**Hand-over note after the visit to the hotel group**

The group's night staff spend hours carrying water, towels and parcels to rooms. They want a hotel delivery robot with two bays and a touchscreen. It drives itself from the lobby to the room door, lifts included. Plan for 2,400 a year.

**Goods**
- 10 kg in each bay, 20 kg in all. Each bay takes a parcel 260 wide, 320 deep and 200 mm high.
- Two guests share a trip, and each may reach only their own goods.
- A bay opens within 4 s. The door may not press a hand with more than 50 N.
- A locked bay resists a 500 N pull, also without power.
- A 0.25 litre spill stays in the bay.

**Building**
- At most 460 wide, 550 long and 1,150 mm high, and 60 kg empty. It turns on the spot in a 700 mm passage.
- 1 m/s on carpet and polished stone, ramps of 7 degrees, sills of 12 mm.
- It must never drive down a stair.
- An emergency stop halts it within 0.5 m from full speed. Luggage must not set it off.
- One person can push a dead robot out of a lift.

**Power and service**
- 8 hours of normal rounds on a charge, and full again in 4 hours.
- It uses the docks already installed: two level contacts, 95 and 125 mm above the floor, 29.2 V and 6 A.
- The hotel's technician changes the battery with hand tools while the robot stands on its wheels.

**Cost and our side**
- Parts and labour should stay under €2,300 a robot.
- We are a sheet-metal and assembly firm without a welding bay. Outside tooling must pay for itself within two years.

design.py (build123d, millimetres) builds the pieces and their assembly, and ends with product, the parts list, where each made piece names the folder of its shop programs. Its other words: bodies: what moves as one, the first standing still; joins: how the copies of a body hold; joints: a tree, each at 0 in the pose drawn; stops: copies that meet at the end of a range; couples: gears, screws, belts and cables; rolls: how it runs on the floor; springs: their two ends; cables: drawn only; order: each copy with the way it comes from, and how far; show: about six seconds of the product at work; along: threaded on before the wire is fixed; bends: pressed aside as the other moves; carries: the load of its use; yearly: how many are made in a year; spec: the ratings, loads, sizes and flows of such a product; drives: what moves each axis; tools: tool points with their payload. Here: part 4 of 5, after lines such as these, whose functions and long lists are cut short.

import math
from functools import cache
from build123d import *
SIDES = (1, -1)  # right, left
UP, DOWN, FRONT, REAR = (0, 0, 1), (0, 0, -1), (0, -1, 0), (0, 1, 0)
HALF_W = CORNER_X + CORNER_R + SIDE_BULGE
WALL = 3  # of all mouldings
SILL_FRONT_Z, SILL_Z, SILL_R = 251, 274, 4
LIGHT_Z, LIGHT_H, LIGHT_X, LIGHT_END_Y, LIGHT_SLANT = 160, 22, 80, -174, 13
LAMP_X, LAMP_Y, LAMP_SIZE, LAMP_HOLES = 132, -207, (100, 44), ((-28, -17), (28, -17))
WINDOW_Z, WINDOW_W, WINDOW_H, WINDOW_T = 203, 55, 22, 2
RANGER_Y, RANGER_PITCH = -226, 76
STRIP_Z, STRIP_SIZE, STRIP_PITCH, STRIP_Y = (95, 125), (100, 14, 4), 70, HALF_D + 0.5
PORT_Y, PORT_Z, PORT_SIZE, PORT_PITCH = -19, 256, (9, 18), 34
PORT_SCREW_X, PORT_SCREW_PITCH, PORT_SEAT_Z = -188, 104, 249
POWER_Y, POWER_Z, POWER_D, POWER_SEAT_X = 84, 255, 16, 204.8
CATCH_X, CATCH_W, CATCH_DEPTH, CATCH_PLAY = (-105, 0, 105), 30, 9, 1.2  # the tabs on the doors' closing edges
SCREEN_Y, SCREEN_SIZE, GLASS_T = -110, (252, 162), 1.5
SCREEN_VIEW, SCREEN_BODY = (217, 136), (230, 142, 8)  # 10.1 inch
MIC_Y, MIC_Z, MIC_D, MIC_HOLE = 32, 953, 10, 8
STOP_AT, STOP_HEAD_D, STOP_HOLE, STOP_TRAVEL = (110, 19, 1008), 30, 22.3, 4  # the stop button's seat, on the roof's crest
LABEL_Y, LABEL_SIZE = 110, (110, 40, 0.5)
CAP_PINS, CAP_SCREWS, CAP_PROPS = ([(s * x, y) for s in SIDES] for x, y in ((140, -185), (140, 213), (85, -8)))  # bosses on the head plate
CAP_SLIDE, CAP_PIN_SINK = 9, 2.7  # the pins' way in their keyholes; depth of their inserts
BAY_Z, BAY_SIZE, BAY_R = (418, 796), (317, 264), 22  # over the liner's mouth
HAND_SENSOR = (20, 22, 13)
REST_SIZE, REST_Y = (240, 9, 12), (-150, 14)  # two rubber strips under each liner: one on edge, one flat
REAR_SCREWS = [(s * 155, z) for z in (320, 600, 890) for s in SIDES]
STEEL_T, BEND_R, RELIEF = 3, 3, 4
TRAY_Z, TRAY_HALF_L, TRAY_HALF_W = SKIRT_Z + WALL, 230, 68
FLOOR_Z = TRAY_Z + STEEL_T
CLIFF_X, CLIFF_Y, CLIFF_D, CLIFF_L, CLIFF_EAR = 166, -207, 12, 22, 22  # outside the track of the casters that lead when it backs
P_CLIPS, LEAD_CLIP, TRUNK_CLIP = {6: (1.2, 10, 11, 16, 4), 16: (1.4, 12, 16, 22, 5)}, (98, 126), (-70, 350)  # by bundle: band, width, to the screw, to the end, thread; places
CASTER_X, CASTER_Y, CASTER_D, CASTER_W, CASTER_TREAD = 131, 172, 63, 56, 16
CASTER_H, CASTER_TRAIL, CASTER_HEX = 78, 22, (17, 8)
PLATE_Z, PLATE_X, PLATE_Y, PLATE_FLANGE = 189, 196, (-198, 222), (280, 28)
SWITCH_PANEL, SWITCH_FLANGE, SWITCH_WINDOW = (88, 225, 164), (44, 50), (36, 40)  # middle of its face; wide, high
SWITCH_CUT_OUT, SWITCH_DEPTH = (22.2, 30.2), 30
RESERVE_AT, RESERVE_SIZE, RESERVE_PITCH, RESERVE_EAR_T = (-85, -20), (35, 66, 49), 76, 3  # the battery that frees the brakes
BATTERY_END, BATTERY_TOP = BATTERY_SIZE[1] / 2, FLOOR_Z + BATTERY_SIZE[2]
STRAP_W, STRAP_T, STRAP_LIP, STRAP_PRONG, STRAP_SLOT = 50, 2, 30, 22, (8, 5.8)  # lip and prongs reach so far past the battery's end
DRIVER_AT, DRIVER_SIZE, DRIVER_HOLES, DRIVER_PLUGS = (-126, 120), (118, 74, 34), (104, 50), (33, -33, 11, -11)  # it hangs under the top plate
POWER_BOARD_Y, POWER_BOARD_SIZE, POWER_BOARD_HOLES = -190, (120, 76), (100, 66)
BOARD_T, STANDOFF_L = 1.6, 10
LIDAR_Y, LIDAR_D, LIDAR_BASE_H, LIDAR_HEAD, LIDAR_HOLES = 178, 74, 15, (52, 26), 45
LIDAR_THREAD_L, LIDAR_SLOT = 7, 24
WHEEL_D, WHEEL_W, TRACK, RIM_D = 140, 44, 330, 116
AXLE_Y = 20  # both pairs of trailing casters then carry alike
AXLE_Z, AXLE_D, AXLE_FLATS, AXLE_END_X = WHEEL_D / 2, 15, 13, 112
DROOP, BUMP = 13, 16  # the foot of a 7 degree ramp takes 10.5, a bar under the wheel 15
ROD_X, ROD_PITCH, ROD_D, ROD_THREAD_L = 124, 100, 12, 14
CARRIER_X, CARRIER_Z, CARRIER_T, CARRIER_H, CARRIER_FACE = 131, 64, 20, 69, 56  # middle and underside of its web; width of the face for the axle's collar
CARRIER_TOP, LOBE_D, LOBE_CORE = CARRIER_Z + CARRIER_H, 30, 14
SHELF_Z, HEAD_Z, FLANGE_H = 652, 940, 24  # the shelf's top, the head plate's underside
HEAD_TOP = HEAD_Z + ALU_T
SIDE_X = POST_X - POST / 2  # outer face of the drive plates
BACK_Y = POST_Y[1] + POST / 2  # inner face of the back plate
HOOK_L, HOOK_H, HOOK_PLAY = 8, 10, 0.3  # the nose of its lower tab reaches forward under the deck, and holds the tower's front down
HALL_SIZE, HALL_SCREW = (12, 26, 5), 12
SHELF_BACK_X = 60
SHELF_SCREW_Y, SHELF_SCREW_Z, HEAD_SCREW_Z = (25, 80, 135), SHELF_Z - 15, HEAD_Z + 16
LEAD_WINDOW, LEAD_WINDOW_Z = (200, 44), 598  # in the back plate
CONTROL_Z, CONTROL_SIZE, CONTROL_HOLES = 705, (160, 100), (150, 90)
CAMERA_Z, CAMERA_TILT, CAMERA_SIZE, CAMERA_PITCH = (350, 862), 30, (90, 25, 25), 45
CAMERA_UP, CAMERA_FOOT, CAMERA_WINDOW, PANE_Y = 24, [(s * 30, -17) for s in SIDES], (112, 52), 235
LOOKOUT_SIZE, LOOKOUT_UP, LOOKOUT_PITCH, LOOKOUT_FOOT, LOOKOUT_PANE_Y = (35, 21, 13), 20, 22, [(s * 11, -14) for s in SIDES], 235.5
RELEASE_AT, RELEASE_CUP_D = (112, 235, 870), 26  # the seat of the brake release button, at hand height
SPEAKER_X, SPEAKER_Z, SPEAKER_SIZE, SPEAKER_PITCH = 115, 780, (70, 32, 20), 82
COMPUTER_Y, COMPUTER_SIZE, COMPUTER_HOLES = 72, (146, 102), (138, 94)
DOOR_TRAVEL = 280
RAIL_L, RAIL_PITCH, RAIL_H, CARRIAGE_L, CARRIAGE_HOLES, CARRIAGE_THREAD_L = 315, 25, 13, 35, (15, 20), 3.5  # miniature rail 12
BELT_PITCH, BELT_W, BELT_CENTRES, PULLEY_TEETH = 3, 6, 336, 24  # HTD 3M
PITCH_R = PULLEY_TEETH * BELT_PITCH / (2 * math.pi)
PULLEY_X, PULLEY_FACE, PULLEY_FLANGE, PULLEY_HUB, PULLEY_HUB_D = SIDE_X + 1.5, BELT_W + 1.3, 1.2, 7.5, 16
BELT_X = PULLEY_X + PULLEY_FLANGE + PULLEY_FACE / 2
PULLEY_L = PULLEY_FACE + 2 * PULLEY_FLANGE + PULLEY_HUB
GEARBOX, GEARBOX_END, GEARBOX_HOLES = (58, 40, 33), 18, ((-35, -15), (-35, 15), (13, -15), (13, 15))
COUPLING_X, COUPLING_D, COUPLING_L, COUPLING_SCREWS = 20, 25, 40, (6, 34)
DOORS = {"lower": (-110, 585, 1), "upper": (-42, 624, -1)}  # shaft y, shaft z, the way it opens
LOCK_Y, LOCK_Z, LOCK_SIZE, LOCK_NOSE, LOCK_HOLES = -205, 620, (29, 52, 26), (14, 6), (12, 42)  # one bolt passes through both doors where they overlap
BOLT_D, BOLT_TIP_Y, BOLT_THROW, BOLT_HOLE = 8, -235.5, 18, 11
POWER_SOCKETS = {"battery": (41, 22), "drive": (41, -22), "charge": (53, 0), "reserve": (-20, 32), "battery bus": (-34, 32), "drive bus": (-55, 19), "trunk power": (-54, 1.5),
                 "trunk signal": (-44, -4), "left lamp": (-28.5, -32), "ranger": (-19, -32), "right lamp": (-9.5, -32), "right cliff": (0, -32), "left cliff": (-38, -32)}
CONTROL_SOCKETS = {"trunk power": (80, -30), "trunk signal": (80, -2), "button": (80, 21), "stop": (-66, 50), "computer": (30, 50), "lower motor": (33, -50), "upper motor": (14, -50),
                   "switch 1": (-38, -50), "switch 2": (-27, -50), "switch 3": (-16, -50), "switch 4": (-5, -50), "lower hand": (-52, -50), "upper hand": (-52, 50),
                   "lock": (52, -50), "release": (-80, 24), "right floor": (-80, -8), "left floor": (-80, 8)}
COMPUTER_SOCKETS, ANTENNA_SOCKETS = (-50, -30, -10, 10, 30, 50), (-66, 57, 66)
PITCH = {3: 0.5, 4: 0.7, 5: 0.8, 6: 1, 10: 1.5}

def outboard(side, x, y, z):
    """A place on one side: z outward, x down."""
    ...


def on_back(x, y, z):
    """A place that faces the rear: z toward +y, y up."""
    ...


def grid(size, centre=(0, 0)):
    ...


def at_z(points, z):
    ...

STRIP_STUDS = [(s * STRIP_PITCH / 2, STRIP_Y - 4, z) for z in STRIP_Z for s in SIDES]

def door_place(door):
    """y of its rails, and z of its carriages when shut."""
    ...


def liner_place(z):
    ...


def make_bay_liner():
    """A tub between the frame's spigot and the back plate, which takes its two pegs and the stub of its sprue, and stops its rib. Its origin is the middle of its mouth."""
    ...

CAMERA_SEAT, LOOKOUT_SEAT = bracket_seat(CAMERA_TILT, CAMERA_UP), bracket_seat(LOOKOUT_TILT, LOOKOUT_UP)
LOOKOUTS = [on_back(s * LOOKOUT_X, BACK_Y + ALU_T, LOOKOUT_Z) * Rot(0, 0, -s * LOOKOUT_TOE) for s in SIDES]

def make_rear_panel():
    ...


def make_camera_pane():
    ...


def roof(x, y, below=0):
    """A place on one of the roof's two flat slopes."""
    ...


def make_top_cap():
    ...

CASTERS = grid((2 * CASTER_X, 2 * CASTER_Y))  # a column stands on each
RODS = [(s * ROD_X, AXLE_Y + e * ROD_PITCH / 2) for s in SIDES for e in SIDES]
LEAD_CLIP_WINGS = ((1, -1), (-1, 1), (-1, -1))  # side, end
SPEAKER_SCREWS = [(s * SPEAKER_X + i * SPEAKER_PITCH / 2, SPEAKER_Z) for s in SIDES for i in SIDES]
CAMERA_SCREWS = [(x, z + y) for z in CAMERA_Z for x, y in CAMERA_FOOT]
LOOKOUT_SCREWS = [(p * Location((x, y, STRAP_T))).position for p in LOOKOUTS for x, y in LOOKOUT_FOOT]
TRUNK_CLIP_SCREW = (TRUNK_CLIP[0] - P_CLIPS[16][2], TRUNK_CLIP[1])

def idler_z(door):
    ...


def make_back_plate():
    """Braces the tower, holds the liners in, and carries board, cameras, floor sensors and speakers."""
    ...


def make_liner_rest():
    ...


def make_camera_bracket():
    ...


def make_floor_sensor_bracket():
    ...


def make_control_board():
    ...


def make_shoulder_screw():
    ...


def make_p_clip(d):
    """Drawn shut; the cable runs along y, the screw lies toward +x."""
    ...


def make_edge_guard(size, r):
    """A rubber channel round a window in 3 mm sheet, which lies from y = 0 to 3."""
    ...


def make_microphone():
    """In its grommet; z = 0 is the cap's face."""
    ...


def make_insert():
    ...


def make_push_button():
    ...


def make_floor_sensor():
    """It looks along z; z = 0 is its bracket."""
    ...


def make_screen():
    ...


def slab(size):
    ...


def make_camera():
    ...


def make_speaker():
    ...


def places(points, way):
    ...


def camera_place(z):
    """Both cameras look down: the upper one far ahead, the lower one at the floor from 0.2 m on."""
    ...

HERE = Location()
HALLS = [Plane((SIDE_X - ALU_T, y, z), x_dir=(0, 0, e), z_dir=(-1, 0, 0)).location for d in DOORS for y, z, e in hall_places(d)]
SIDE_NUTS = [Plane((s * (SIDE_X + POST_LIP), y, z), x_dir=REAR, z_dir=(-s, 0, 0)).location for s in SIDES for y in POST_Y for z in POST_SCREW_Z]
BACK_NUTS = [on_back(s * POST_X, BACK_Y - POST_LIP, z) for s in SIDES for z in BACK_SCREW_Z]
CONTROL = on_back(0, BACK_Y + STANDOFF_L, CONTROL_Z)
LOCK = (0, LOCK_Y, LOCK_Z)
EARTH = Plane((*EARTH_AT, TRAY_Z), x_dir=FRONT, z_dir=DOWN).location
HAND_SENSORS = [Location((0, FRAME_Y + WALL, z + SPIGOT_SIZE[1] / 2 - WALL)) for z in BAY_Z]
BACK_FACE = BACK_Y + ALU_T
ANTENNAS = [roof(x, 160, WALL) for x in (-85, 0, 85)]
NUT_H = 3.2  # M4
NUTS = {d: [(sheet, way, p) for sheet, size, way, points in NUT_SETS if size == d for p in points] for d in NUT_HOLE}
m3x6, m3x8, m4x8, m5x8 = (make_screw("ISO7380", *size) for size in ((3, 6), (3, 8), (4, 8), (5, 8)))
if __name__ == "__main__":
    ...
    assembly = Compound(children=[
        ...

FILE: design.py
        HERE * make_top_cap(),  # Top cap-1
        *[p * make_insert() for p in places(at_z(CAP_PINS, HEAD_TOP + CAP_PIN_SINK) + at_z(CAP_SCREWS, HEAD_TOP), DOWN)],  # Insert
        *[p * make_shoulder_screw() for p in places(at_z(CAP_PINS, HEAD_TOP + CAP_PIN_SINK), DOWN)],  # Cap pin
        *[p * m4x8 for p in places(at_z(CAP_SCREWS, HEAD_Z), DOWN)],  # Cap screw
        roof(0, SCREEN_Y) * make_screen(),  # Screen-1
        outboard(-1, HALF_W - 0.7, MIC_Y, MIC_Z) * make_microphone(),  # Microphone-1
        *[p * slab((60, 16, 1)) for p in ANTENNAS],  # Antenna
        roof(0, LABEL_Y, -LABEL_SIZE[2]) * slab(LABEL_SIZE),  # Warning label-1
        *[p * make_liner_rest() for z in (SILL_Z, SHELF_Z) for p in (Location((0, REST_Y[0], z)), Location((0, REST_Y[1] + REST_SIZE[2] / 2, z + REST_SIZE[1] / 2), (90, 0, 0)))],  # Liner rest
        *[liner_place(z) * make_bay_liner() for z in BAY_Z],  # Bay liner
        on_back(0, BACK_Y, 0) * make_back_plate(),  # Back plate-1
        Location((0, BACK_Y, LEAD_WINDOW_Z)) * make_edge_guard(LEAD_WINDOW, 18),  # Plate edge guard-1
        on_back(TRUNK_CLIP[0], BACK_FACE, TRUNK_CLIP[1]) * make_p_clip(16),  # Trunk clip-1
        on_back(TRUNK_CLIP_SCREW[0], BACK_FACE + 2 * P_CLIPS[16][0], TRUNK_CLIP_SCREW[1]) * m5x8,  # Trunk clip screw-1
        *[on_back(s * SHELF_BACK_X, BACK_FACE, SHELF_SCREW_Z) * m4x8 for s in SIDES],  # Back screw
        CONTROL * make_control_board(),  # Control board-1
        *[camera_place(z) * make_camera_bracket() for z in CAMERA_Z],  # Camera bracket
        *[camera_place(z) * CAMERA_SEAT * make_camera() for z in CAMERA_Z],  # Depth camera
        *[camera_place(z) * CAMERA_SEAT * Location((s * CAMERA_PITCH / 2, 0, -STRAP_T), (180, 0, 0)) * m3x6 for z in CAMERA_Z for s in SIDES],  # Camera screw
        *[on_back(x, BACK_FACE + STRAP_T, z) * m4x8 for x, z in CAMERA_SCREWS],  # Camera bracket screw
        *[p * make_floor_sensor_bracket() for p in LOOKOUTS],  # Floor sensor bracket
        *[p * LOOKOUT_SEAT * make_floor_sensor() for p in LOOKOUTS],  # Floor sensor
        *[p * LOOKOUT_SEAT * Location((s * LOOKOUT_PITCH / 2, 0, -STRAP_T), (180, 0, 0)) * m3x6 for p in LOOKOUTS for s in SIDES],  # Floor sensor screw
        *[p * m3x6 for p in places(LOOKOUT_SCREWS, REAR)],  # Floor bracket screw
        *[on_back(s * SPEAKER_X, BACK_FACE, SPEAKER_Z) * make_speaker() for s in SIDES],  # Speaker
        *[on_back(x, BACK_FACE + 3, z) * m3x8 for x, z in SPEAKER_SCREWS],  # Speaker screw
        HERE * make_rear_panel(),  # Rear panel-1
        *[on_back(0, PANE_Y - WINDOW_T, z) * make_camera_pane() for z in CAMERA_Z],  # Camera pane
        on_back(*RELEASE_AT) * make_push_button(),  # Release switch-1
        *[on_back(x, BACK_FACE + WALL, z) * m4x8 for x, z in REAR_SCREWS],  # Rear screw
    ])


# ---------------------------------------------------------------- product

def n(name, *numbers):
    """Names of copies: n("Post", 1, 3), or n("Post", range(1, 5))."""
    return [f"{name}-{k}" for item in numbers for k in (item if isinstance(item, range) else [item])]


def nth(name, k, count):
    """The k-th set (from 1) of count copies."""
    return n(name, range((k - 1) * count + 1, k * count + 1))


def made(name, material, finish, **more):
    return {name: {"folder": name.lower().replace(" ", "_"), "material": material, "finish": finish, **more}}


def unit(name, material, finish, grams, threads=(), **more):
    return {"bought": name, "material": material, "finish": finish, "grams": grams, **({"threads": list(threads)} if threads else {}), **more}


def thread(d, start, end, male=False, pitch=None):
    return {"male": male, "d": d, "pitch": pitch or PITCH[d], "from": list(start), "to": list(end)}


def put(copies, way, travel=30):
    return {"put": copies if isinstance(copies, list) else [copies], "from": list(way), "travel": travel}


def group(name, *steps):
    return {"group": name, "steps": list(steps)}


WHITE, BLACK_STEEL = "#f2f4f6 paint", "black paint"
HUB = "servo hub motor 5.5 inch, 24 V 150 W, 5 N m, with spring-applied brake 4 N m 7 W, 1024-line encoder and Hall sensors, IP65"
CASTER = "twin-wheel castor 63, polyurethane treads, ball swivel, M10 x 15, 40 kg"

GEAR_MOTOR = "worm gear motor 24 V 100 rpm, 0.65 N m, 58 x 40, two 8 mm shafts, with Hall encoder"
GUIDE = "profile rail and carriage miniature 12, standard, 315 long, 2.84 kN"
IDLER = "idler pulley HTD 3M, 24 teeth, with two ball bearings, bore 5"
BEARING = "flanged ball bearing F688-2Z, 8 x 16 x 5"
STOP_BUTTON = "emergency stop button 22 mm, 30 mm head, twist release, 3 NC, 24 V 3 A"
SCREEN = "touchscreen 10.1 inch, 1280 x 800, 12 V 5 W, with cover glass"
COMPUTER = "single-board computer 3.5 inch, 12 V 15 W, with Wi-Fi, 4G, lift radio, inertial unit, amplifier with its own 12 V input, heat sink and fan"
DOOR_LOCK = "solenoid bolt 24 V 12 W, spring-thrown, 8 mm hardened pin, 18 mm throw, holds 1000 N"
STANDARD = {
    "ISO7380 M3x6": ["Lower arm screw", "Camera screw", "Floor sensor screw", "Floor bracket screw"], "ISO7380 M3x8": ["Board screw", "Switch screw", "Speaker screw"], "ISO7380 M3x14": ["Upper arm screw"],
    "ISO7380 M4x8": ["Driver screw", "Earth screw", "Camera bracket screw", "Lead clip screw", "Stay screw", "Shelf screw", "Bracket screw", "Gearbox screw", "Frame screw", "Panel screw", "Cap screw", "Back screw",
                     "Reserve screw", "Lock screw"],
    "ISO7380 M5x8": ["Battery stop screw", "Beam screw", "Plate screw", "Trunk clip screw"], "ISO7380 M5x10": ["Deck screw", "Strap screw"], "ISO7380 M5x16": ["Post screw"],
    "ISO7380 M5x20": ["Idler screw"], "ISO7380 M6x8": ["Stop screw"], "ISO7380 M6x12": ["Rod screw"], "ISO7380 M6x16": ["Column screw"], "ISO7380 M6x20": ["Axle screw"],
    "CLINCH M4": ["Clinch nut M4"], "CLINCH M5": ["Clinch nut M5"], "STUD M4x16": ["Strip stud"],
    "ISO4762 M3x8": ["Rail screw", "Lidar screw"], "ISO4026 M4x5": ["Set screw"], "ISO4032 M4": ["Strip nut"],
    "TAPPING 2.9x9.5": ["Front screw", "Port screw", "Lower clamp screw"], "TAPPING 2.9x19": ["Upper clamp screw"], "TAPPING 4.2x13": ["Sill screw"],
    "STANDOFF M3x10": ["Standoff"], "INSERT M4x6": ["Insert"], "MAGNET 6x3": ["Magnet"]}

pieces = {
    **{k: v for name in ("Base front shell", "Base rear shell") for k, v in made(name, "PC-ABS", WHITE).items()},
    **{k: v for name in ("Lower door", "Upper door") for k, v in made(name, "PC-ABS", WHITE, set=True).items()},
    **{k: v for name in ("Sill tray", "Bay frame", "Right side panel", "Left side panel", "Rear panel", "Top cap") for k, v in made(name, "ABS", WHITE).items()},
    **{k: v for name in ("Chassis tray", "Top plate") for k, v in made(name, "mild steel S235", BLACK_STEEL).items()},
    **{k: v for name in ("Waist beam", "Stay", "Battery strap", "Battery stop", "Axle clamp", "Motor bracket", "Camera bracket", "Floor sensor bracket", "Lower yoke", "Upper yoke")
       for k, v in made(name, "mild steel S235", "zinc steel").items()},
    **{k: v for name in ("Deck", "Shelf", "Head plate", "Back plate", "Arm spacer") for k, v in made(name, "aluminium 5052-H32", "aluminium").items()},
    **made("Drive plate", "aluminium 5052-H32", "black anodised aluminium"),
    **made("Post", "aluminium 6063-T6", "aluminium"),
    **made("Column", "aluminium 6061-T6", "aluminium"),
    **made("Wheel carrier", "aluminium 6061-T6", "aluminium"),
    **made("Guide rod", "hardened shaft steel", "ground steel"),
    **made("Wheel spring", "spring steel", "steel"),
    **made("Half shaft", "hardened shaft steel", "ground steel"),
    **made("Battery pad", "foam", "black foam"),
    **made("Liner rest", "rubber EPDM", "black rubber"),
    **made("Bay liner", "ABS", "light grey plastic"),
    **made("Belt clamp", "PA6-GF30", "black plastic"),
    **made("Right light bar", "PC", "#ffffff plastic"),
    **made("Left light bar", "PC", "#ffffff plastic"),
    **made("Sensor window", "acrylic", "#7f93ab plastic"),
    **made("Camera pane", "acrylic", "clear"),
    **made("Charging strip", "brass C260", "nickel"),
    **made("Power board", "FR4", "green"),
    **made("Control board", "FR4", "green"),
    **made("Lamp board", "FR4", "white"),
    **{name: {"bought": size} for size, names in STANDARD.items() for name in names},
    "Side screw": {"bought": "ISO10642 M4x10", "finish": "blackened steel"},
    "Waist screw": {"bought": "ISO7380 M4x10", "finish": WHITE},
    "Rear screw": {"bought": "ISO7380 M4x8", "finish": "stainless steel"},
    "Cap pin": unit("shoulder screw 5 x 6, M4, 12.9", "alloy steel 12.9", "blackened steel", 3.4, [thread(4, (0, 0, -2), (0, 0, -8), True)]),
    "Hub axle": unit(HUB, "steel", "steel", 130),
    "Hub brake": unit(HUB, "steel and copper", "blackened steel", 450),
    "Hub stator": unit(HUB, "electrical steel and copper", "copper", 1150),
    "Hub bearing": unit(HUB, "bearing steel", "steel", 30),
    "Hub rotor": unit(HUB, "aluminium", "dark grey paint", 1150),
    "Tyre": unit(HUB, "rubber", "black rubber", 260),
    "Caster stem": unit(CASTER, "zinc steel", "zinc steel", 30, [thread(10, (0, 0, 0), (0, 0, 15), True)]),
    "Caster body": unit(CASTER, "pa6", "#e4e7ea plastic", 85),
    "Caster wheels": unit(CASTER, "pa6", "#eef0f2 plastic", 110),
    "Caster tread": unit(CASTER, "polyurethane", "#7d848b rubber", 18),
    "Ball bushing": unit("linear ball bushing LM12LUU, 12 x 21 x 57, sealed", "bearing steel", "steel", 80),
    "Bump stop": unit("rubber stop buffer 25 x 40, with an M6 tapped hole", "rubber", "black rubber", 28, [thread(6, (0, 0, 0), (0, 0, 6))]),
    "Rebound stop": unit("self-adhesive rubber ring buffer 13 x 24 x 12", "rubber", "black rubber", 5),
    "Slot seal": unit("self-adhesive brush strip, nylon bristles 7 mm, cut 235 long", "nylon", "dark grey plastic", 4, flexible=True),
    "Bay seal": unit("self-adhesive closed-cell EPDM sponge tape 10 x 3, cut 1100 long", "foam", "black foam", 5),
    "Glide pad": unit("self-adhesive nylon glide pad 30 x 20 x 1", "pa6", "black plastic", 0.6),
    "Main switch": unit("snap-in rocker circuit breaker, 2-pole, 32 V DC 30 A", "pa6", "black plastic", 35),
    "Release switch": unit("snap-in momentary push button 16 mm, 1 NO, 30 V DC 2 A", "pa6", "#d9b44a plastic", 8),
    "Cliff sensor": unit("snap-in infrared cliff sensor for a 12 mm hole, 5 V 0.05 W", "pc", "black plastic", 3),
    "Floor sensor": unit("time-of-flight distance sensor, 2 degree beam, 8 m, 100 Hz, with switching output, 5 V 0.35 W", "pc", "black plastic", 8,
                         [thread(3, (s * LOOKOUT_PITCH / 2, 0, 0), (s * LOOKOUT_PITCH / 2, 0, 5)) for s in SIDES]),
    "Hand sensor": unit("self-adhesive multi-zone infrared presence sensor, 90 degrees, 5 V 0.2 W", "pc", "black plastic", 5),
    "Battery": unit("lithium iron phosphate battery 25.6 V 20 Ah, 30 A peak, with protection board, thermistor and CAN", "battery", "#2a62b8 plastic", 5400),
    "Reserve battery": unit("NiMH standby battery 21.6 V 0.7 Ah, cased, with resettable fuse and lead", "battery", "#3d7a4a plastic", 260),
    "Servo driver": unit("two-channel hub servo driver 24 V, 15 A a channel, CAN, with safe torque off input (without software, within 0.05 s) and brake terminals", "aluminium", "black anodised aluminium", 430),
    "Lidar": unit("2D lidar 5 V 2 W, 20 m", "pc", "black plastic", 190, [thread(3, (x, y, 0), (x, y, LIDAR_THREAD_L)) for x, y in grid((LIDAR_HOLES, LIDAR_HOLES))]),
    "Range sensor": unit("multi-zone infrared range sensor module, 90 degrees, 5 V 0.2 W", "pc", "black plastic", 14),
    "Depth camera": unit("stereo depth camera USB 5 V 2 W", "aluminium", "dark grey paint", 75, [thread(3, (s * CAMERA_PITCH / 2, 0, 0), (s * CAMERA_PITCH / 2, 0, 5)) for s in SIDES]),
    "Speaker": unit("boxed loudspeaker 4 ohm 10 W", "abs", "black plastic", 60),
    "Microphone": unit("electret microphone 6 mm in a rubber grommet for an 8 mm hole", "rubber", "dark grey rubber", 2),
    "Antenna": unit("self-adhesive flexible antenna with U.FL lead", "polyimide", "black plastic", 3),
    "Warning label": unit("self-adhesive printed label 110 x 40, do not lean", "pc", "#f2c230 plastic", 3),
    "Computer": unit(COMPUTER, "FR4 and aluminium", "#1d5a36 plastic", 310),
    "Screen": unit(SCREEN, "glass and steel", "#2b3440 plastic", 530),
    "Stop button body": unit(STOP_BUTTON, "pa6", "light grey plastic", 35, [thread(22, (0, 0, -14), (0, 0, -0.5), True, 1.5)]),
    "Stop button head": unit(STOP_BUTTON, "pa6", "#c2182b plastic", 9),
    "Stop button nut": unit(STOP_BUTTON, "pa6", "grey plastic", 4, [thread(22, (0, 0, 0), (0, 0, 5), False, 1.5)]),
    "Power button": unit("snap-in push button 16 mm, 24 V 1 A", "pa6", "dark grey plastic", 8),
    "Service ports": unit("panel hub with three USB type A sockets", "abs", "dark grey plastic", 35),
    "Ring terminal": unit("ring terminal M4, 2.5 mm2", "copper", "tin", 1),
    "Grommet": unit("rubber grommet for a 30 mm hole, 3 mm panel", "rubber", "black rubber", 4),
    "Deck grommet": unit("rubber grommet for a 30 mm hole, 4 mm panel", "rubber", "black rubber", 4),
    "Beam edge guard": unit("rubber edge channel for 3 mm sheet, cut 140 long", "rubber", "black rubber", 2),
    "Plate edge guard": unit("rubber edge channel for 3 mm sheet, cut 455 long", "rubber", "black rubber", 6),
    "Lead clip": unit("nylon P-clip 6 mm, 10 wide, M4, black", "pa6", "black plastic", 0.7),
    "Trunk clip": unit("nylon P-clip 16 mm, 12 wide, M5, black", "pa6", "black plastic", 2),
    "Slot nut": unit("T-slot nut for profile, slot 6, M5, with sprung ball, steel", "zinc steel", "zinc steel", 3, [thread(5, (0, 0, 1.2), (0, 0, -3.4))]),
    "Rail": unit(GUIDE, "bearing steel", "ground steel", 205),
    "Carriage": unit(GUIDE, "bearing steel", "ground steel", 34, [thread(3, (x, y, RAIL_H), (x, y, RAIL_H - CARRIAGE_THREAD_L)) for x, y in grid(CARRIAGE_HOLES)]),
    "Buffer": unit("rubber buffer 10 x 12 with M4 stud", "rubber", "black rubber", 3, [thread(4, (0, 0, 0), (0, 0, -6), True)]),
    "Door gearbox": unit(GEAR_MOTOR, "zinc alloy", "zinc alloy", 230, [thread(4, (x, y, 0), (x, y, -6)) for x, y in GEARBOX_HOLES]),
    "Door motor": unit(GEAR_MOTOR, "nickel steel", "nickel", 170),
    "Door motor shaft": unit(GEAR_MOTOR, "steel", "steel", 25),
    "Lock body": unit(DOOR_LOCK, "steel and copper", "zinc steel", 170, [thread(4, (GEARBOX[2] / 2, y, 0), (GEARBOX[2] / 2 - 7, y, 0)) for y in LOCK_HOLES]),
    "Lock bolt": unit(DOOR_LOCK, "stainless steel 420", "stainless steel", 36),
    "Coupling": unit("friction torque limiter with flexible disc coupling 8 x 8, 25 x 40, set to 0.55 N m", "aluminium and steel", "aluminium", 55, [thread(4, (4, 0, z), (COUPLING_D / 2, 0, z)) for z in COUPLING_SCREWS]),
    "Pulley": unit("timing pulley HTD 3M, 24 teeth, 6 mm belt, bore 8", "aluminium 6061", "aluminium", 12, [thread(4, *[(x, 0, PULLEY_L - PULLEY_HUB / 2) for x in (4, 8)])]),
    "Idler": unit(IDLER, "aluminium 6061", "aluminium", 9),
    "Idler sleeve": unit(IDLER, "bearing steel", "steel", 7),
    "Belt": unit("timing belt HTD 3M, 6 wide, endless, 744 long, 248 teeth", "rubber", "black rubber", 11, flexible=True),
    "Shaft bearing outer ring": unit(BEARING, "bearing steel", "steel", 3),
    "Shaft bearing inner ring": unit(BEARING, "bearing steel", "steel", 1.5),
    "Limit switch": unit("Hall limit switch 5 V, flat, with lead", "pbt", "black plastic", 4),  # nothing touches it: it sees the magnet through the drive plate
}

SIDE_NAMES, CASTER_NAMES = ("right", "left"), ("rear right", "rear left", "front right", "front left")
DEGREES_A_MM = 360 / (PULLEY_TEETH * BELT_PITCH)
DOOR_NEWTONS = round(0.65 / PITCH_R * 1000)
bodies, joints, stops, couples, drives, joins, springs = {"chassis": ["Chassis tray-1"]}, [], [], [], [], [], []

for k, (side, name) in enumerate(zip(SIDES, SIDE_NAMES), 1):
    carrier, wheel = f"{name} carrier", f"{name} wheel"
    bodies[carrier] = [c for piece in ("Wheel carrier", "Axle clamp", "Hub axle", "Hub brake", "Hub stator") for c in n(piece, k)] + [c for piece in ("Ball bushing", "Axle screw", "Hub bearing") for c in nth(piece, k, 2)]
    bodies[wheel] = n("Hub rotor", k) + n("Tyre", k)
    # The floor holds the wheel up against its springs
    joints += [{"name": f"{name} suspension", "type": "slide", "on": "chassis", "moves": carrier, "at": [side * ROD_X, AXLE_Y + ROD_PITCH / 2, CARRIER_Z], "axis": UP, "range": [-DROOP, BUMP], "holds_by": "load"},
               {"name": wheel, "type": "hinge", "on": carrier, "moves": wheel, "at": [side * TRACK / 2, AXLE_Y, AXLE_Z], "axis": [1, 0, 0]}]
    stops += [{"joint": f"{name} suspension", "at": at, "between": [f"Wheel carrier-{k}", stop]} for at, stop in ((-DROOP, f"Rebound stop-{2 * k}"), (BUMP, f"Bump stop-{k}"))]
    springs += [{"copy": c, "from": ["chassis", [*at, PLATE_Z]], "to": [carrier, [*at, CARRIER_TOP]]} for c, at in zip(nth("Wheel spring", k, 2), RODS[2 * k - 2:])]
    drives.append({"joint": wheel, "by": [f"Hub stator-{k}", f"Hub rotor-{k}"], "rated": 5, "peak": 9, "speed": 820, "brake": True})
    joins += [[bushing, f"Wheel carrier-{k}", "glue"] for bushing in nth("Ball bushing", k, 2)]  # retaining compound
    joins += [[f"Hub axle-{k}", f"Axle clamp-{k}", "clamp"]]  # clamp screws 5 N m

for k, (name, (x, y)) in enumerate(zip(CASTER_NAMES, CASTERS), 1):
    bodies[f"{name} caster"], bodies[f"{name} caster wheel"] = n("Caster body", k), n("Caster wheels", k) + nth("Caster tread", k, 2)
    joints += [{"name": f"{name} swivel", "type": "hinge", "on": "chassis", "moves": f"{name} caster", "at": [x, y, CASTER_H], "axis": UP},
               {"name": f"{name} caster wheel", "type": "hinge", "on": f"{name} caster", "moves": f"{name} caster wheel", "at": [x, y - CASTER_TRAIL, CASTER_D / 2], "axis": [1, 0, 0]}]

for k, (door, (y, z, way)) in enumerate(DOORS.items(), 1):
    title, slide, shaft = door.title(), f"{door} door", f"{door} door shaft"
    bodies[slide] = [f"{title} door-1", f"{title} yoke-1", f"Magnet-{k}"] + nth("Carriage", k, 2) + nth("Belt clamp", k, 2) + nth(f"{title} arm screw", 1, 8) + nth(f"{title} clamp screw", 1, 4)
    bodies[shaft] = n("Door motor shaft", k) + nth("Set screw", k, 6) + [c for name in ("Coupling", "Half shaft", "Shaft bearing inner ring", "Pulley") for c in nth(name, k, 2)]
    joints += [{"name": slide, "type": "slide", "on": "chassis", "moves": slide, "at": [SIDE_X, *door_place(door)], "axis": [0, 0, way], "range": [0, DOOR_TRAVEL], "after": {"door lock": BOLT_THROW}},
               {"name": shaft, "type": "hinge", "on": "chassis", "moves": shaft, "at": [0, y, z], "axis": [1, 0, 0]}]
    shut, wide = nth("Buffer", 2 * k - 1, 2)[::way]
    stops += [{"joint": slide, "at": at, "between": [f"Carriage-{2 * k - 1}", buffer]} for at, buffer in ((0, shut), (DOOR_TRAVEL, wide))]
    drives.append({"joint": slide, "by": [f"Door gearbox-{k}", f"Door motor shaft-{k}"], "rated": DOOR_NEWTONS, "peak": DOOR_NEWTONS, "speed": 96, "brake": True})
    joins += [[f"{title} door-1", f"{title} yoke-1", "stake"], [f"{title} door-1", f"{title} yoke-1", "glue"], [f"Magnet-{k}", f"Belt clamp-{2 * k - 1}", "glue"]]
    for u, (side, name) in enumerate(zip(SIDES, SIDE_NAMES), 2 * k - 1):
        idler_name = f"{door} door {name} idler"
        bodies[idler_name] = n("Idler", u)
        joints.append({"name": idler_name, "type": "hinge", "on": "chassis", "moves": idler_name, "at": [side * BELT_X, y, idler_z(door)], "axis": [1, 0, 0]})
        couples += [{"follows": shaft, "drive": slide, "ratio": -way * DEGREES_A_MM, "between": [f"Pulley-{u}", f"Belt clamp-{u}"], "belt": f"Belt-{u}"},
                    {"follows": idler_name, "drive": shaft, "between": [f"Idler-{u}", f"Pulley-{u}"], "belt": f"Belt-{u}"}]
        joins += [[f"Shaft bearing outer ring-{u}", f"Drive plate-{1 + (side < 0)}", "press"], [f"Shaft bearing inner ring-{u}", f"Half shaft-{u}", "press"]]
bodies["upper door"] += n("Arm spacer", 1, 2) + n("Glide pad", 1, 2)
bends = [[f"Slot seal-{k}", other] for k in (1, 2) for other in ("Upper yoke-1", f"Glide pad-{k}")]

bodies["lock bolt"] = ["Lock bolt-1"]
joints.append({"name": "door lock", "type": "slide", "on": "chassis", "moves": "lock bolt", "at": LOCK, "axis": REAR, "range": [0, BOLT_THROW]})
stops += [{"joint": "door lock", "at": at, "between": ["Lock bolt-1", "Lock body-1"]} for at in (0, BOLT_THROW)]
drives.append({"joint": "door lock", "by": ["Lock body-1", "Lock bolt-1"], "rated": 3, "peak": 3, "speed": 200})

bodies["stop button"] = ["Stop button head-1"]
joints.append({"name": "stop button", "type": "slide", "on": "chassis", "moves": "stop button", "at": STOP_AT, "axis": DOWN, "range": [0, STOP_TRAVEL], "holds_by": ["Stop button head-1", "Stop button body-1"]})
stops += [{"joint": "stop button", "at": at, "between": ["Stop button head-1", "Stop button body-1"]} for at in (0, STOP_TRAVEL)]

joins += [[c, sheet, "press"] for k, sheet in enumerate(("Chassis tray-1", "Head plate-1", "Back plate-1"), 1) for c in nth("Standoff", k, 4)]
joins += [[f"Clinch nut M{d}-{k}", sheet, "press"] for d, nuts in NUTS.items() for k, (sheet, way, p) in enumerate(nuts, 1)]
joins += [[c, f"Charging strip-{k}", "press"] for k in (1, 2) for c in nth("Strip stud", k, 2)]
joins += [[c, on, "snap"] for copies, on in ((["Power button-1"], "Sill tray-1"), (["Main switch-1"], "Top plate-1"), (["Release switch-1"], "Rear panel-1"), (n("Cliff sensor", 1, 2), "Chassis tray-1")) for c in copies]
joins += [[c, "Top cap-1", "press"] for c in nth("Insert", 1, 4)]
joins += [[c, on, "glue"] for copies, on in ((["Right light bar-1", "Left light bar-1", "Sensor window-1"], "Base front shell-1"), (n("Camera pane", 1, 2) + n("Sensor window", 2, 3), "Rear panel-1"),
                                             (n("Slot seal", 1, 2) + n("Bay seal", 1, 2) + n("Hand sensor", 1, 2), "Bay frame-1"), (n("Glide pad", 1, 2), "Upper yoke-1"),
                                             (["Screen-1", "Warning label-1", *nth("Antenna", 1, 3)], "Top cap-1"), (n("Liner rest", 1, 2), "Deck-1"), (n("Liner rest", 3, 4), "Shelf-1"), (["Battery pad-1"], "Battery strap-1"),
                                             (nth("Rebound stop", 1, 4), "Chassis tray-1")) for c in copies]


def with_nuts(sheet):
    """The steps that start a group: a sheet, and the nuts that are pressed into it."""
    ways = {}
    for d, nuts in NUTS.items():
        for k, (host, way, p) in enumerate(nuts, 1):
            if host == sheet:
                ways.setdefault(way, []).append(f"Clinch nut M{d}-{k}")
    return [{"put": [sheet]}, *[put(copies, way, 10) for way, copies in ways.items()]]


def sheet_steps(sheet, way, travel=30, then=()):
    name = sheet.lower().replace("-", " ")
    return [group(name, *with_nuts(sheet), *then), put(f"@{name}", way, travel)]


def caster_step(k):
    return put(n("Caster stem", k) + n("Caster body", k) + n("Caster wheels", k) + nth("Caster tread", k, 2), DOWN, 60)


def carrier_steps(k):
    return [group(f"carrier {k}", {"put": n("Wheel carrier", k)}, put(nth("Ball bushing", k, 2), DOWN, 70)), put(f"@carrier {k}", UP, 140)]


def wheel_steps(k):
    motor = [c for piece in ("Hub axle", "Hub brake", "Hub stator", "Hub rotor", "Tyre") for c in n(piece, k)] + nth("Hub bearing", k, 2)
    return [put(motor, DOWN, 150), put(n("Axle clamp", k), DOWN, 50), put(nth("Axle screw", k, 2), DOWN, 50)]


def side_frame(k, side):
    out, inward, units = (side, 0, 0), (-side, 0, 0), (k, k + 2)
    covered = n("Rail screw", 7 * k, 7 * k + 8)  # under the carriages, which are pushed aside
    switches = [put(nth("Limit switch", 1, 4), inward), put(nth("Switch screw", 1, 4), inward)] if side > 0 else []
    return group(f"side frame {k}", *with_nuts(f"Drive plate-{k}"), put(n("Shaft bearing outer ring", *units) + n("Shaft bearing inner ring", *units), out),
                 group(f"front post {k}", {"put": n("Post", 2 * k - 1)}, put(nth("Slot nut", 2 * k - 1, 3), UP, 660)),
                 group(f"rear post {k}", {"put": n("Post", 2 * k)}, put(nth("Slot nut", 2 * k, 3) + nth("Slot nut", 4 + k, 3), UP, 660)),
                 put(f"@front post {k}", out), put(f"@rear post {k}", out), put(nth("Plate screw", k, 6), inward),
                 put(n("Rail", *units) + n("Carriage", *units), out), put([c for u in units for c in nth("Rail screw", u, 7) if c not in covered], out),
                 {**put(covered, out), "aside": {f"Carriage-{u}": [0, 0, way * 35] for u, way in zip(units, (1, -1))}}, put([c for u in units for c in nth("Buffer", u, 2)], out),
                 put(n("Idler", *units) + n("Idler sleeve", *units), out),
                 put(n("Slot nut", *[len(SIDE_NUTS + BACK_NUTS) + u for u in units]), inward), put(n("Idler screw", *units), out), *switches)


def shafting(k, side):
    out, units = (side, 0, 0), (k, k + 2)
    return [{"put": n("Coupling", *units), "path": [[side * 35, 0, 0], [0, 0, -120], [0, -260, 0]]}, put(n("Half shaft", *units), out, 170), put(n("Pulley", *units), out), put([c for u in units for c in nth("Set screw", u, 3)], DOWN, 10),
            {"put": n("Belt", *units), "in_place": "wound"}]  # endless: it is slipped over the flanges while its idler is loose


def sensor_steps(bracket, sensor, screw, k, seat):
    way, name = Plane(seat).z_dir, f"{sensor.lower()} {k}"
    return [group(name, {"put": n(bracket, k)}, put(n(sensor, k), way), put(nth(screw, k, 2), -way)), put(f"@{name}", REAR)]


def door_steps(door, path, then=()):
    """The screws are tightened with the door shut: the lower one stands in the ledge's slots, the upper one on 3 mm shims against the lower. The lock's bolt is held in."""
    title = door.title()
    return [group(f"{door} door", {"put": [f"{title} door-1"]}, put(f"{title} yoke-1", REAR, 90), *then), {"put": [f"@{door} door"], "path": path, "aside": {"Lock bolt-1": [0, BOLT_THROW, 0]}},
            *[put(nth(f"{title} arm screw", k, 4) + nth(f"{title} clamp screw", k, 2), (side, 0, 0)) for k, side in enumerate(SIDES, 1)]]


ROOF_UP, ROOF_DOWN = Plane(roof(0, SCREEN_Y)).z_dir, -Plane(ANTENNAS[0]).z_dir
order = [
    *with_nuts("Chassis tray-1"), put(nth("Standoff", 1, 4) + n("Cliff sensor", 1, 2) + n("Ring terminal", 3), DOWN), put("Earth screw-1", DOWN),
    put(nth("Lead clip", 1, 3), UP), put(nth("Lead clip screw", 1, 3), UP), *[caster_step(k) for k in range(1, 5)], put(nth("Column", 1, 4), UP),
    put(nth("Guide rod", 1, 4), UP), put(nth("Rod screw", 1, 4), DOWN), put(nth("Rebound stop", 1, 4), UP, 160), *carrier_steps(1), *carrier_steps(2), put(nth("Wheel spring", 1, 4), UP, 70),
    put("Reserve battery-1", UP, 160), put(n("Reserve screw", 1, 2), UP),
    put("Battery stop-1", UP, 160), put(n("Battery stop screw", 1, 2), UP), put("Power board-1", UP, 160), put(nth("Board screw", 1, 4), UP),
    *sheet_steps("Top plate-1", UP, 60, then=[put("Main switch-1", REAR, 40), put(n("Bump stop", 1, 2), DOWN), put(n("Stop screw", 1, 2), UP), put("Lidar-1", REAR, 90), put(nth("Lidar screw", 1, 4), DOWN),
                                              put("Servo driver-1", DOWN, 50), put(nth("Driver screw", 1, 4), DOWN)]),
    put(nth("Column screw", 1, 4) + nth("Rod screw", 2, 4), UP), put(n("Grommet", 1, 2), UP), *wheel_steps(1), *wheel_steps(2),
    *sheet_steps("Waist beam-1", UP), *sheet_steps("Waist beam-2", UP, then=[put(n("Beam edge guard", 1, 2), REAR)]), put(nth("Beam screw", 1, 8), UP),
    *sheet_steps("Stay-1", (1, 0, 0), 60), *sheet_steps("Stay-2", (-1, 0, 0), 60), put(nth("Stay screw", 1, 4), UP),
    group("tower", {"put": ["Deck-1"]}, put("Deck grommet-1", UP), put(n("Liner rest", 1, 2), UP),
          *[step for k, side in enumerate(SIDES, 1) for step in (side_frame(k, side), {"put": [f"@side frame {k}"], "path": [[0, HOOK_L, 0], [0, 0, 30]]})], put(nth("Post screw", 1, 4), DOWN),
          group("shelf", *with_nuts("Shelf-1"), put(n("Liner rest", 3, 4), UP), *sheet_steps("Motor bracket-1", DOWN), put(nth("Bracket screw", 1, 3), UP),
                *[put(n("Door gearbox", k) + n("Door motor", k) + n("Door motor shaft", k), (-1, 0, 0)) for k in (1, 2)], put(["Lock body-1", "Lock bolt-1"], (-1, 0, 0)),
                put(nth("Gearbox screw", 1, 8) + n("Lock screw", 1, 2), (1, 0, 0))),
          put("@shelf", REAR, 420), put(nth("Shelf screw", 1, 3), (1, 0, 0)), put(nth("Shelf screw", 2, 3), (-1, 0, 0)),
          *[group(f"clamp {k}", {"put": n("Belt clamp", 2 * k - 1)}, put(n("Magnet", k), (-1, 0, 0))) for k in (1, 2)],
          put("@clamp 1", (1, 0, 0)), put("@clamp 2", (1, 0, 0)), put(n("Belt clamp", 2, 4), (-1, 0, 0)),
          *[step for k, side in enumerate(SIDES, 1) for step in shafting(k, side)],
          group("head", *with_nuts("Head plate-1"), put(nth("Standoff", 2, 4), DOWN), put(n("Grommet", 3, 4), UP), put("Computer-1", UP), put(nth("Board screw", 2, 4), UP)),
          put("@head", UP), put(nth("Post screw", 2, 4), UP),
          group("sill", {"put": ["Sill tray-1"]}, {"put": ["Service ports-1"], "path": [[6, 0, 0], [0, 0, 40]]}, put(n("Port screw", 1, 2), UP), put("Power button-1", (-1, 0, 0))),
          put("@sill", DOWN, 50), put(nth("Sill screw", 1, 4), UP)),
    put("@tower", UP, 50), put(nth("Deck screw", 1, 8), UP),
    group("bay frame", {"put": ["Bay frame-1"]}, put(n("Slot seal", 1, 2) + n("Hand sensor", 1, 2), REAR, 50), put(n("Bay seal", 1, 2), REAR)),
    put("@bay frame", FRONT, 90), put(nth("Frame screw", 1, 5), FRONT), put(n("Frame screw", 6, 7), UP),
    *door_steps("lower", [[0, 0, CATCH_DEPTH + 1], [0, -220, 0]]), put("Arm spacer-1", (1, 0, 0)), put("Arm spacer-2", (-1, 0, 0)),
    *door_steps("upper", [[0, -220, 0]], [put(n("Glide pad", k), (side, 0, 0)) for k, side in enumerate(SIDES, 1)]),
    put(n("Bay liner", 1, 2), REAR, 450),
    group("back", *with_nuts("Back plate-1"), put("Plate edge guard-1", REAR), put(nth("Standoff", 3, 4), FRONT), put("Control board-1", REAR), put(nth("Board screw", 3, 4), REAR), put(n("Speaker", 1, 2), REAR), put(nth("Speaker screw", 1, 4), REAR),
          *[step for k, z in enumerate(CAMERA_Z, 1) for step in sensor_steps("Camera bracket", "Depth camera", "Camera screw", k, camera_place(z) * CAMERA_SEAT)],
          *[step for k, p in enumerate(LOOKOUTS, 1) for step in sensor_steps("Floor sensor bracket", "Floor sensor", "Floor sensor screw", k, p * LOOKOUT_SEAT)],
          put(nth("Camera bracket screw", 1, 4) + nth("Floor bracket screw", 1, 4), REAR)),
    put("@back", REAR, 90), put(nth("Plate screw", 3, 6) + n("Back screw", 1, 2), REAR),
    put("Trunk clip-1", REAR), put("Trunk clip screw-1", REAR),
    # The covers go on last, and come off for service with the frame left standing
    *[step for k, (side, name) in enumerate(zip(SIDES, SIDE_NAMES), 1)
      for step in ({"put": [f"{name.title()} side panel-1"], "path": [[0, 0, 10], [side * 40, 0, 0]]}, put(nth("Panel screw", k, 2), (side, 0, 0)))],
    group("cap", {"put": ["Top cap-1"]}, put(nth("Insert", 1, 4), DOWN), put(n("Cap pin", 1, 2), DOWN), put("Screen-1", ROOF_UP), put(nth("Antenna", 1, 3), ROOF_DOWN), put("Microphone-1", (1, 0, 0)),
          put(["Stop button body-1", "Stop button head-1"], UP, 80), put("Stop button nut-1", DOWN, 50), put("Warning label-1", UP)),
    {"put": ["@cap"], "path": [[0, CAP_SLIDE, 0], [0, 0, 70]], "aside": {"Lock bolt-1": [0, BOLT_THROW, 0], **{c: [0, 0, -2 * CATCH_DEPTH] for c in bodies["upper door"]}}}, put(n("Cap screw", 1, 2), DOWN),
    group("rear panel", {"put": ["Rear panel-1"]}, put(n("Camera pane", 1, 2), FRONT), put(n("Sensor window", 2, 3) + ["Release switch-1"], REAR)),
    put("@rear panel", REAR, 80), put(nth("Rear screw", 1, 6), REAR),
    # The battery goes in under the finished tower, as it does in service
    put("Battery-1", REAR, 380), group("strap", {"put": ["Battery strap-1"]}, put("Battery pad-1", FRONT, 50)), put("@strap", REAR, 160), put(n("Strap screw", 1, 2), REAR),
    group("rear shell", {"put": ["Base rear shell-1"]},
          *[step for k in (1, 2) for step in (group(f"strip {k}", {"put": n("Charging strip", k)}, put(nth("Strip stud", k, 2), REAR)), put(f"@strip {k}", REAR))],
          put(nth("Strip nut", 1, 4), FRONT), put(n("Ring terminal", 1, 2), FRONT), put(n("Strip nut", 5, 6), FRONT)),
    put("@rear shell", REAR, 250), put(n("Waist screw", 3, 4), REAR), put(n("Side screw", 1, 2), (1, 0, 0)), put(n("Side screw", 3, 4), (-1, 0, 0)),
    group("front shell", {"put": ["Base front shell-1"]}, put(["Right light bar-1", "Left light bar-1", "Sensor window-1"], FRONT, 70), put(n("Lamp board", 1, 2) + ["Range sensor-1"], REAR),
          put(nth("Front screw", 1, 6), REAR)),
    put("@front shell", FRONT, 250), put(n("Waist screw", 1, 2), FRONT), put(n("Side screw", 5, 6), (1, 0, 0)), put(n("Side screw", 7, 8), (-1, 0, 0)),
]

# Supply rails
#   25.6 V, 30 A: battery, main switch (it cuts everything, for shipping, storage and service), fuse on the power board.
#     Charged from the strips with 6 A, through a 10 A fuse and two diodes.
#   25.6 V logic, 5 A fuse, 3.8 A at most: the stop loop and the brakes, and by the power trunk the control board's converters and the lock.
#   5 V, 3 A: the controller, four limit switches, two hand sensors, two floor sensors and, by the signal trunk, range sensor and
#     two cliff sensors. The power button is the controller's input; its RUN line starts both 12 V rails and the precharge.
#   12 V, 5 A (2.8 A at most), by the computer link: computer, fan and screen, and by its USB lidar, two depth cameras,
#     service ports and the link to the control board.
#   12 V, 3 A (2.2 A at most): the speakers' amplifier by the computer link, and the lamps by the power trunk.
#   25.6 V drive, 30 A relay: the servo driver (two hub motors, 11.5 A peak each, with encoders, Hall sensors and brakes in
#     the same leads) and, by a 5 A fuse and the power trunk, the two H-bridges on the control board (door motors, limited
#     to 1 A or 57 N, encoders in the same lead). The rail is precharged through 24 ohm. The controller reads it, closes the
#     relay (ARM) only within 3 V of the battery, and takes a rail that stays up after a stop for a welded contact.
#   Brakes, 2 x 0.3 A: a second relay feeds them by the drive bus cable. Without current they hold 2 x 4 N m; 73 kg on 7 degrees ask 2 x 3.1.
#   Brake release, 1 A fuse: the logic rail or the reserve battery, which has an hour of it and lies behind no switch, then the stop
#     button's third contact, the release button, and the brake relay at rest. The brakes are off only while the button is held;
#     the controller reads it and opens both relays.
#   CAN joins control board, servo driver and battery by the signal trunk, which also carries the stop line, the release, the sensors'
#     outputs, the lamps' switch, the relay coils' feed from the stop button, and the returns of precharge and relay coils, which the
#     control board switches.
# Stop button: its first contact cuts both relays' coils. The brakes are on within 0.05 s, and all four motors are dead after 0.06 to
#   0.25 s, whatever driver and controller do. The second contact takes the driver's torque off without software, within 0.05 s, and
#   tells the controller. 73 kg stop from 1 m/s in 0.37 m.
# The lock's spring throws its bolt through both shut doors; it is drawn in while a door is open. A hand in the opening stops a door,
#   and 45 N at its edge reverses it: 0.8 A going up, 0.5 A going down, where its weight adds. 100 N on an open door slips its couplings.
# It cruises at 1 m/s, scanner first. The floor sensors see an edge 0.65 m ahead of the casters, and it stops in 0.47 m. It backs at 0.2 m/s,
#   and so takes ramps, downhill at 0.1 m/s; after a reversal it creeps at 0.05 m/s until the casters have swung round. Downhill the
#   brakes stop it at an edge. The driver brakes with 100 N at most, the brakes with 114 N; 120 N would begin to lift the trailing casters.
#   It takes sills of 15 mm with a run-up, at 0.5 m/s forward; backing over a sill at 0.2 m/s is to be tested; from rest 14 mm empty and 7 mm laden, at a friction
#   of 0.75. Parked on the level, the motors hold it with 30 N: a harder push rolls it, where 43 N at the screen would lift two casters.
# The leads of the covers lie in loops, so that each is plugged with its cover 150 mm off.

def lead(d, colour, *points):
    """A cable along straight runs, with corners of 3.5 diameters' radius."""
    points = [Vector(p) for p in points]
    ways = [(b - a).normalized() for a, b in zip(points, points[1:])]
    through = [(points[0], ways[0])]
    for corner, before, after in zip(points[1:], ways, ways[1:]):
        back = 3.5 * d * math.tan(math.radians(before.get_angle(after)) / 2)
        through += [(corner - before * back, before), (corner + after * back, after)]
    through.append((points[-1], ways[-1]))
    rounded = [["chassis", [round(v, 2) for v in at], [round(v, 3) for v in way]] for at, way in through]
    return {"d": d, "finish": f"{colour} rubber", "through": rounded}


def from_power_board(socket, z, plug=12):
    """Straight up from a plug on the power board to the height z."""
    x, y = POWER_SOCKETS[socket]
    return [(x, POWER_BOARD_Y + y, TRAY_Z + STANDOFF_L + BOARD_T + plug), (x, POWER_BOARD_Y + y, z)]


def to_control_board(socket, run):
    """Into a plug on the control board's edge, after a straight run."""
    x, y = CONTROL_SOCKETS[socket]
    out = (math.copysign(run, x), 0) if abs(x) == CONTROL_SIZE[0] / 2 else (0, math.copysign(run, y))
    return [(CONTROL * Location((u, v, BOARD_T + 3.5))).position for u, v in ((x + out[0], y + out[1]), (x, y))]


def to_driver(plug, z):
    """Straight up from the height z into a plug of the servo driver."""
    x, y = DRIVER_AT[0] + DRIVER_PLUGS[plug], DRIVER_AT[1] + DRIVER_SIZE[1] / 2 - 8
    return [(x, y, z), (x, y, PLATE_Z - DRIVER_SIZE[2])]


def to_computer(socket, x, y, z, run=22, offset=0):
    """Up through a grommet in the head plate at x, y, over at the height z, and into a socket."""
    at, edge, level = COMPUTER_SOCKETS[socket] + offset, COMPUTER_Y + COMPUTER_SIZE[1] / 2 - 0.5, HEAD_Z + STANDOFF_L + 9
    return [(x, y, z), (at, edge + run, level), (at, edge, level)]


def hub_lead(k, side):
    """Stands in a loose bow between the axle and its clip on the tray's wing. The right one passes round the battery's front, through a second clip."""
    (x, y), level, carrier, end = LEAD_CLIP, CASTER_H + STEEL_T + P_CLIPS[6][0] + 3, f"{SIDE_NAMES[k]} carrier", LEAD_CLIP_WINGS[k][1]
    onward = [(-x, -y - 26, level), (-x, 16 - y, level), (-x, -40, 131), *to_driver(k, 131)] if side > 0 else to_driver(k, 92)
    cable = lead(6, "black", (side * x, end * (y - 10), level), (side * x, end * (y + 26), level), *onward)
    cable["through"][:0] = [[carrier, [side * AXLE_END_X, AXLE_Y, AXLE_Z], [-side, 0, 0]], [carrier, [side * 88, AXLE_Y + end * 22, 76], [0, end * 0.87, 0.5]],
                            ["chassis", [side * 92, AXLE_Y + end * 60, 96], [0, end, 0]]]
    return cable


def cliff_lead(side, name):
    """Up from a sensor, and in front of the lamp's lead to its socket."""
    x, top, (plug, over) = side * CLIFF_X, CASTER_H + CLIFF_L, from_power_board(f"{name} cliff", 101, 8)
    return lead(2.5, "black", (x, CLIFF_Y, top), (x, CLIFF_Y, top + 12), (side * 150, over[1], top + 12), (side * 110, *over[1:]), over, plug)


def floor_lead(k):
    """Out of a floor sensor's upper edge."""
    return [(LOOKOUTS[k] * LOOKOUT_SEAT * Location((0, LOOKOUT_SIZE[1] / 2 + u, LOOKOUT_SIZE[2] / 2))).position for u in (0, 12)]


def hand_lead(k):
    return [(HAND_SENSORS[k] * Location((0, HAND_SENSOR[1] + u, HAND_SENSOR[2] - 2))).position for u in (0, 15)]


def through_trunk_clip(u, v):
    """Up through the clip on the back plate, u and v off its middle."""
    return [(TRUNK_CLIP[0] + u, BACK_FACE + P_CLIPS[16][0] + 8 + v, TRUNK_CLIP[1] + w) for w in (-16, 90)]

def lamp_core(side, name, colour, shift):
    plug, over = from_power_board(f"{name} lamp", 90 + shift, 8)
    x, y, z = side * LAMP_X, LAMP_Y - 2.5, over[2]
    loop = [(side * 84, over[1], z), (side * 84, -165, z), (side * 106, -165, z), (side * 106, y, z)]
    return lead(1.6, colour, *[Vector(p) + Vector(shift, 0, 0) for p in (plug, over, *loop, (x, y, z), (x, y, LIGHT_Z + (LIGHT_H - LAMP_SIZE[1]) / 2))])


def reserve_core(colour, shift):
    """Out of the reserve battery's end, and round the front of the main battery."""
    x, end, level, (plug, over) = RESERVE_AT[0], RESERVE_AT[1] - RESERVE_SIZE[1] / 2, 108 + shift, from_power_board("reserve", 90)
    run = [(x, end, FLOOR_Z + 40), (x, end - 18, FLOOR_Z + 40), (x, -100, level), (x, -138, level), (over[0], -138, level), over, plug]
    return lead(1.6, colour, *[Vector(p) + Vector(shift, 0, 0) for p in run])


def camera_lead(z, x, y):
    end = (camera_place(z) * CAMERA_SEAT * Location((0, 0, CAMERA_SIZE[2] / 2))).position
    return [(CAMERA_SIZE[0] / 2, end.Y, end.Z), (x, end.Y, end.Z), (x, y, end.Z + 30)]


def switch_end(k):
    return [(HALLS[k] * Location((0, 0, HALL_SIZE[2] / 2))).position + Vector(0, HALL_SIZE[0] / 2 + u, 0) for u in (0, 11)]


WAIST_WAY, SOCKET_Z, TERMINAL_Y = 248, FLOOR_Z + 105, STRIP_STUDS[0][1] - NUT_H - 2.3
BREAKER_IN, BREAKER_OUT = ([(SWITCH_PANEL[0], SWITCH_PANEL[1] - SWITCH_DEPTH - u, SWITCH_PANEL[2] + v) for u in (0, 18)] for v in (-8, 8))
cables = [
    lead(7, "red", (46, BATTERY_END + 12, SOCKET_Z), (46, BATTERY_END + 30, SOCKET_Z), *BREAKER_IN[::-1]),
    lead(7, "red", *BREAKER_OUT, (76, 130, 156), (76, -110, 156), *from_power_board("battery", 140, 16)[::-1]),
    lead(8, "red", *from_power_board("drive", 120, 16), (-85, -207, 120), (-85, 85, 120), *to_driver(2, 120)),
    *[hub_lead(k, side) for k, side in enumerate(SIDES)],
    lead(4, "grey", *from_power_board("battery bus", 132), (-70, -132, 132), (-70, BATTERY_END + 28, 132), (-41, BATTERY_END + 28, SOCKET_Z), (-41, BATTERY_END + 8, SOCKET_Z)),
    lead(5, "grey", *from_power_board("drive bus", 120), (-70, -130, 120), (-70, 20, 120), (-70, 80, 108), *to_driver(3, 108)),
    *[reserve_core(colour, shift) for colour, shift in (("red", -1), ("black", 1))],
    *[lead(3.5, colour, *[(x, y + dy, z) for x, y, z in from_power_board("charge", z, 14)], (run, POWER_BOARD_Y + 30, z), (run, 176, z), (-55, 176, loop[1]), (-55, *loop), (80, *loop), (80, TERMINAL_Y, level),
           (STRIP_PITCH / 2 + 16, TERMINAL_Y, level)) for colour, dy, run, z, loop, level in (("black", 2.5, 68, 112, (212, 112), STRIP_Z[0]), ("red", -2.5, 74, 117, (203, STRIP_Z[1]), STRIP_Z[1]))],
    lead(4, "yellow", *[(*STOP_AT[:2], STOP_AT[2] - u) for u in (45, 60)], (150, STOP_AT[1], STOP_AT[2] - 60), (150, 195, 962), (78, 206, 962), (78, 206, 850), *to_control_board("stop", 45)),
    lead(3, "black", *from_power_board("ranger", 112), (-72, -222, 112), (-72, -222, 176), (-24, -206, 180), (0, -206, WINDOW_Z), (0, RANGER_Y + 8, WINDOW_Z)),
    *[lamp_core(side, name, colour, shift) for side, name in zip(SIDES, SIDE_NAMES) for colour, shift in (("red", -1), ("black", 1))],
    *[cliff_lead(side, name) for side, name in zip(SIDES, SIDE_NAMES)],
    lead(1.5, "grey", *[(EARTH * Location(p)).position for p in ((16, 0, 2.3), (26, 0, 2.3), (34, 0, 26), (52, 0, TRAY_Z - 1), (64, 0, TRAY_Z - 1))]),
    lead(7, "black", *from_power_board("trunk power", 150), (-79, -130, 150), (-79, -36, 150), (-79, -36, WAIST_WAY), (-68, 70, WAIST_WAY), (-65, 198, WAIST_WAY), (-65, 198, 285), *through_trunk_clip(3.6, -2.6), (-107, 196, 560), *to_control_board("trunk power", 27)),
    lead(7, "grey", *from_power_board("trunk signal", 166), (-89, -110, 162), (-89, -36, 162), (-89, -36, WAIST_WAY), (-78, 70, WAIST_WAY), (-75, 197, WAIST_WAY), (-75, 197, 285), *through_trunk_clip(-3.6, -2.6), (-117, 196, 560), *to_control_board("trunk signal", 37)),
    lead(3, "black", (24 - POWER_SEAT_X, POWER_Y, POWER_Z), (-120, POWER_Y, POWER_Z), (-100, 206, POWER_Z), (-79, 206, POWER_Z), (-79, 206, 285), *through_trunk_clip(-5.6, 2.9), (-126, 200, 560), *to_control_board("button", 46)),
    lead(4, "blue", (PORT_SCREW_X + 8, PORT_Y, PORT_Z + 4), (-56, PORT_Y, PORT_Z + 4), (-56, 25, WAIST_WAY), (-54, 170, WAIST_WAY), (-30, 218, WAIST_WAY), (-71, 212, WAIST_WAY + 2), (-71, 212, 285), *through_trunk_clip(-2.1, 4), (-72, 208, 560), (-77, 208, 900), *to_computer(0, -77, 208, 962)),
    lead(4, "blue", (6, LIDAR_Y, PLATE_Z - 3), (70, LIDAR_Y, PLATE_Z - 3), (84, 130, 174), (84, -36, 174), (84, -36, WAIST_WAY), (70, 70, WAIST_WAY), (-10, 207, WAIST_WAY + 7), (-62, 207, WAIST_WAY + 7), (-62, 207, 285), *through_trunk_clip(2.1, 4), (-66, 209, 560), (-68, 210, 900), *to_computer(1, -68, 210, 973)),
    lead(2.5, "black", *hand_lead(0), (52, -150, 556), (52, 130, 556), (52, 160, 585), *to_control_board("lower hand", 70)),
    lead(2.5, "black", *hand_lead(1), (52, -100, 930), *to_control_board("upper hand", 175)),
    lead(3, "black", *[(x, LOCK_Y + 40, LOCK_Z) for x in (GEARBOX[2] / 2 - LOCK_SIZE[0], -52)], (-52, -135, 604.5), *to_control_board("lock", 50.5)),
    lead(2.5, "black", *floor_lead(0), (106, 205, 480), *to_control_board("right floor", 26)),
    lead(2.5, "black", *floor_lead(1), (-100, 219, 470), (116, 219, 540), *to_control_board("left floor", 36)),
    lead(3, "yellow", *[(RELEASE_AT[0], RELEASE_AT[1] - u, RELEASE_AT[2]) for u in (24, 37)], (140, 198, 870), (166, 205, 840), (166, 213, 650), (140, 213, 650), (140, 213, 700), *to_control_board("release", 40)),
    lead(7, "black", *to_control_board("computer", 18)[::-1], (-62, 198, 820), *to_computer(2, -65, 199, 963, 16)),
    lead(5, "black", (-19, DOORS["lower"][0] - 96, DOORS["lower"][1]), (-40, DOORS["lower"][0] - 96, DOORS["lower"][1]), (-40, -160, 566), (-40, -60, 566), (-33, 140, 596), *to_control_board("lower motor", 59)),
    lead(5, "black", (-19, DOORS["upper"][0] + 96, DOORS["upper"][1]), (-40, DOORS["upper"][0] + 96, DOORS["upper"][1]), (-40, 85, 620), (-14, 140, 604), *to_control_board("upper motor", 51)),
    lead(2.5, "black", *switch_end(1), (150, -75, 606), (150, 60, 606), (38, 150, 606), *to_control_board("switch 1", 49)),
    lead(2.5, "black", *switch_end(0), (166.5, -62, 870), (166.5, -62, 600), (140, -50, 598), (140, 55, 598), (27, 145, 598), *to_control_board("switch 2", 57)),
    lead(2.5, "black", *switch_end(2), (150, -15, 590), (130, 50, 590), (16, 140, 590), *to_control_board("switch 3", 65)),
    lead(2.5, "black", *switch_end(3), (166, -22, 340), (166, -22, 572), (120, 45, 582), (5, 135, 582), *to_control_board("switch 4", 73)),
    lead(4, "blue", *camera_lead(CAMERA_Z[0], 72, 211), *to_computer(4, 72, 211, 968)),
    lead(4, "blue", *camera_lead(CAMERA_Z[1], 63, 201), *to_computer(3, 63, 201, 961, 16)),
    lead(2.5, "black", (SPEAKER_X, 197, SPEAKER_Z + 16), (SPEAKER_X, 197, 820), (77, 199, 900), *to_computer(5, 77, 199, 957, offset=3)),
    lead(2.5, "black", (-SPEAKER_X, 197, SPEAKER_Z + 16), (-SPEAKER_X, 197, 820), (-73, 195, 900), (-73, 195, 948), (-85, 190, 965), (-70, 175, 981), (30, 158, 978), (47, 140, 963), (47, COMPUTER_Y + COMPUTER_SIZE[1] / 2 - 0.5, 963)),
    lead(5, "black", *[(roof(0, SCREEN_Y, GLASS_T + SCREEN_BODY[2] + 2.6) * Location((0, v, 0))).position for v in (51, 76)], (112, -50, 972), (112, -150, 955), (55, -150, 955), (55, -35, 955), (0, -15, 959),
         (0, COMPUTER_Y - COMPUTER_SIZE[1] / 2 + 0.5, 959)),
    lead(2, "black", (8.8 - HALF_W, MIC_Y, MIC_Z), (-170, MIC_Y, MIC_Z), (-170, -70, MIC_Z), (-140, -70, MIC_Z), (-140, MIC_Y + 16, MIC_Z + 0.6), (-COMPUTER_SIZE[0] / 2, MIC_Y + 16, MIC_Z + 0.6)),
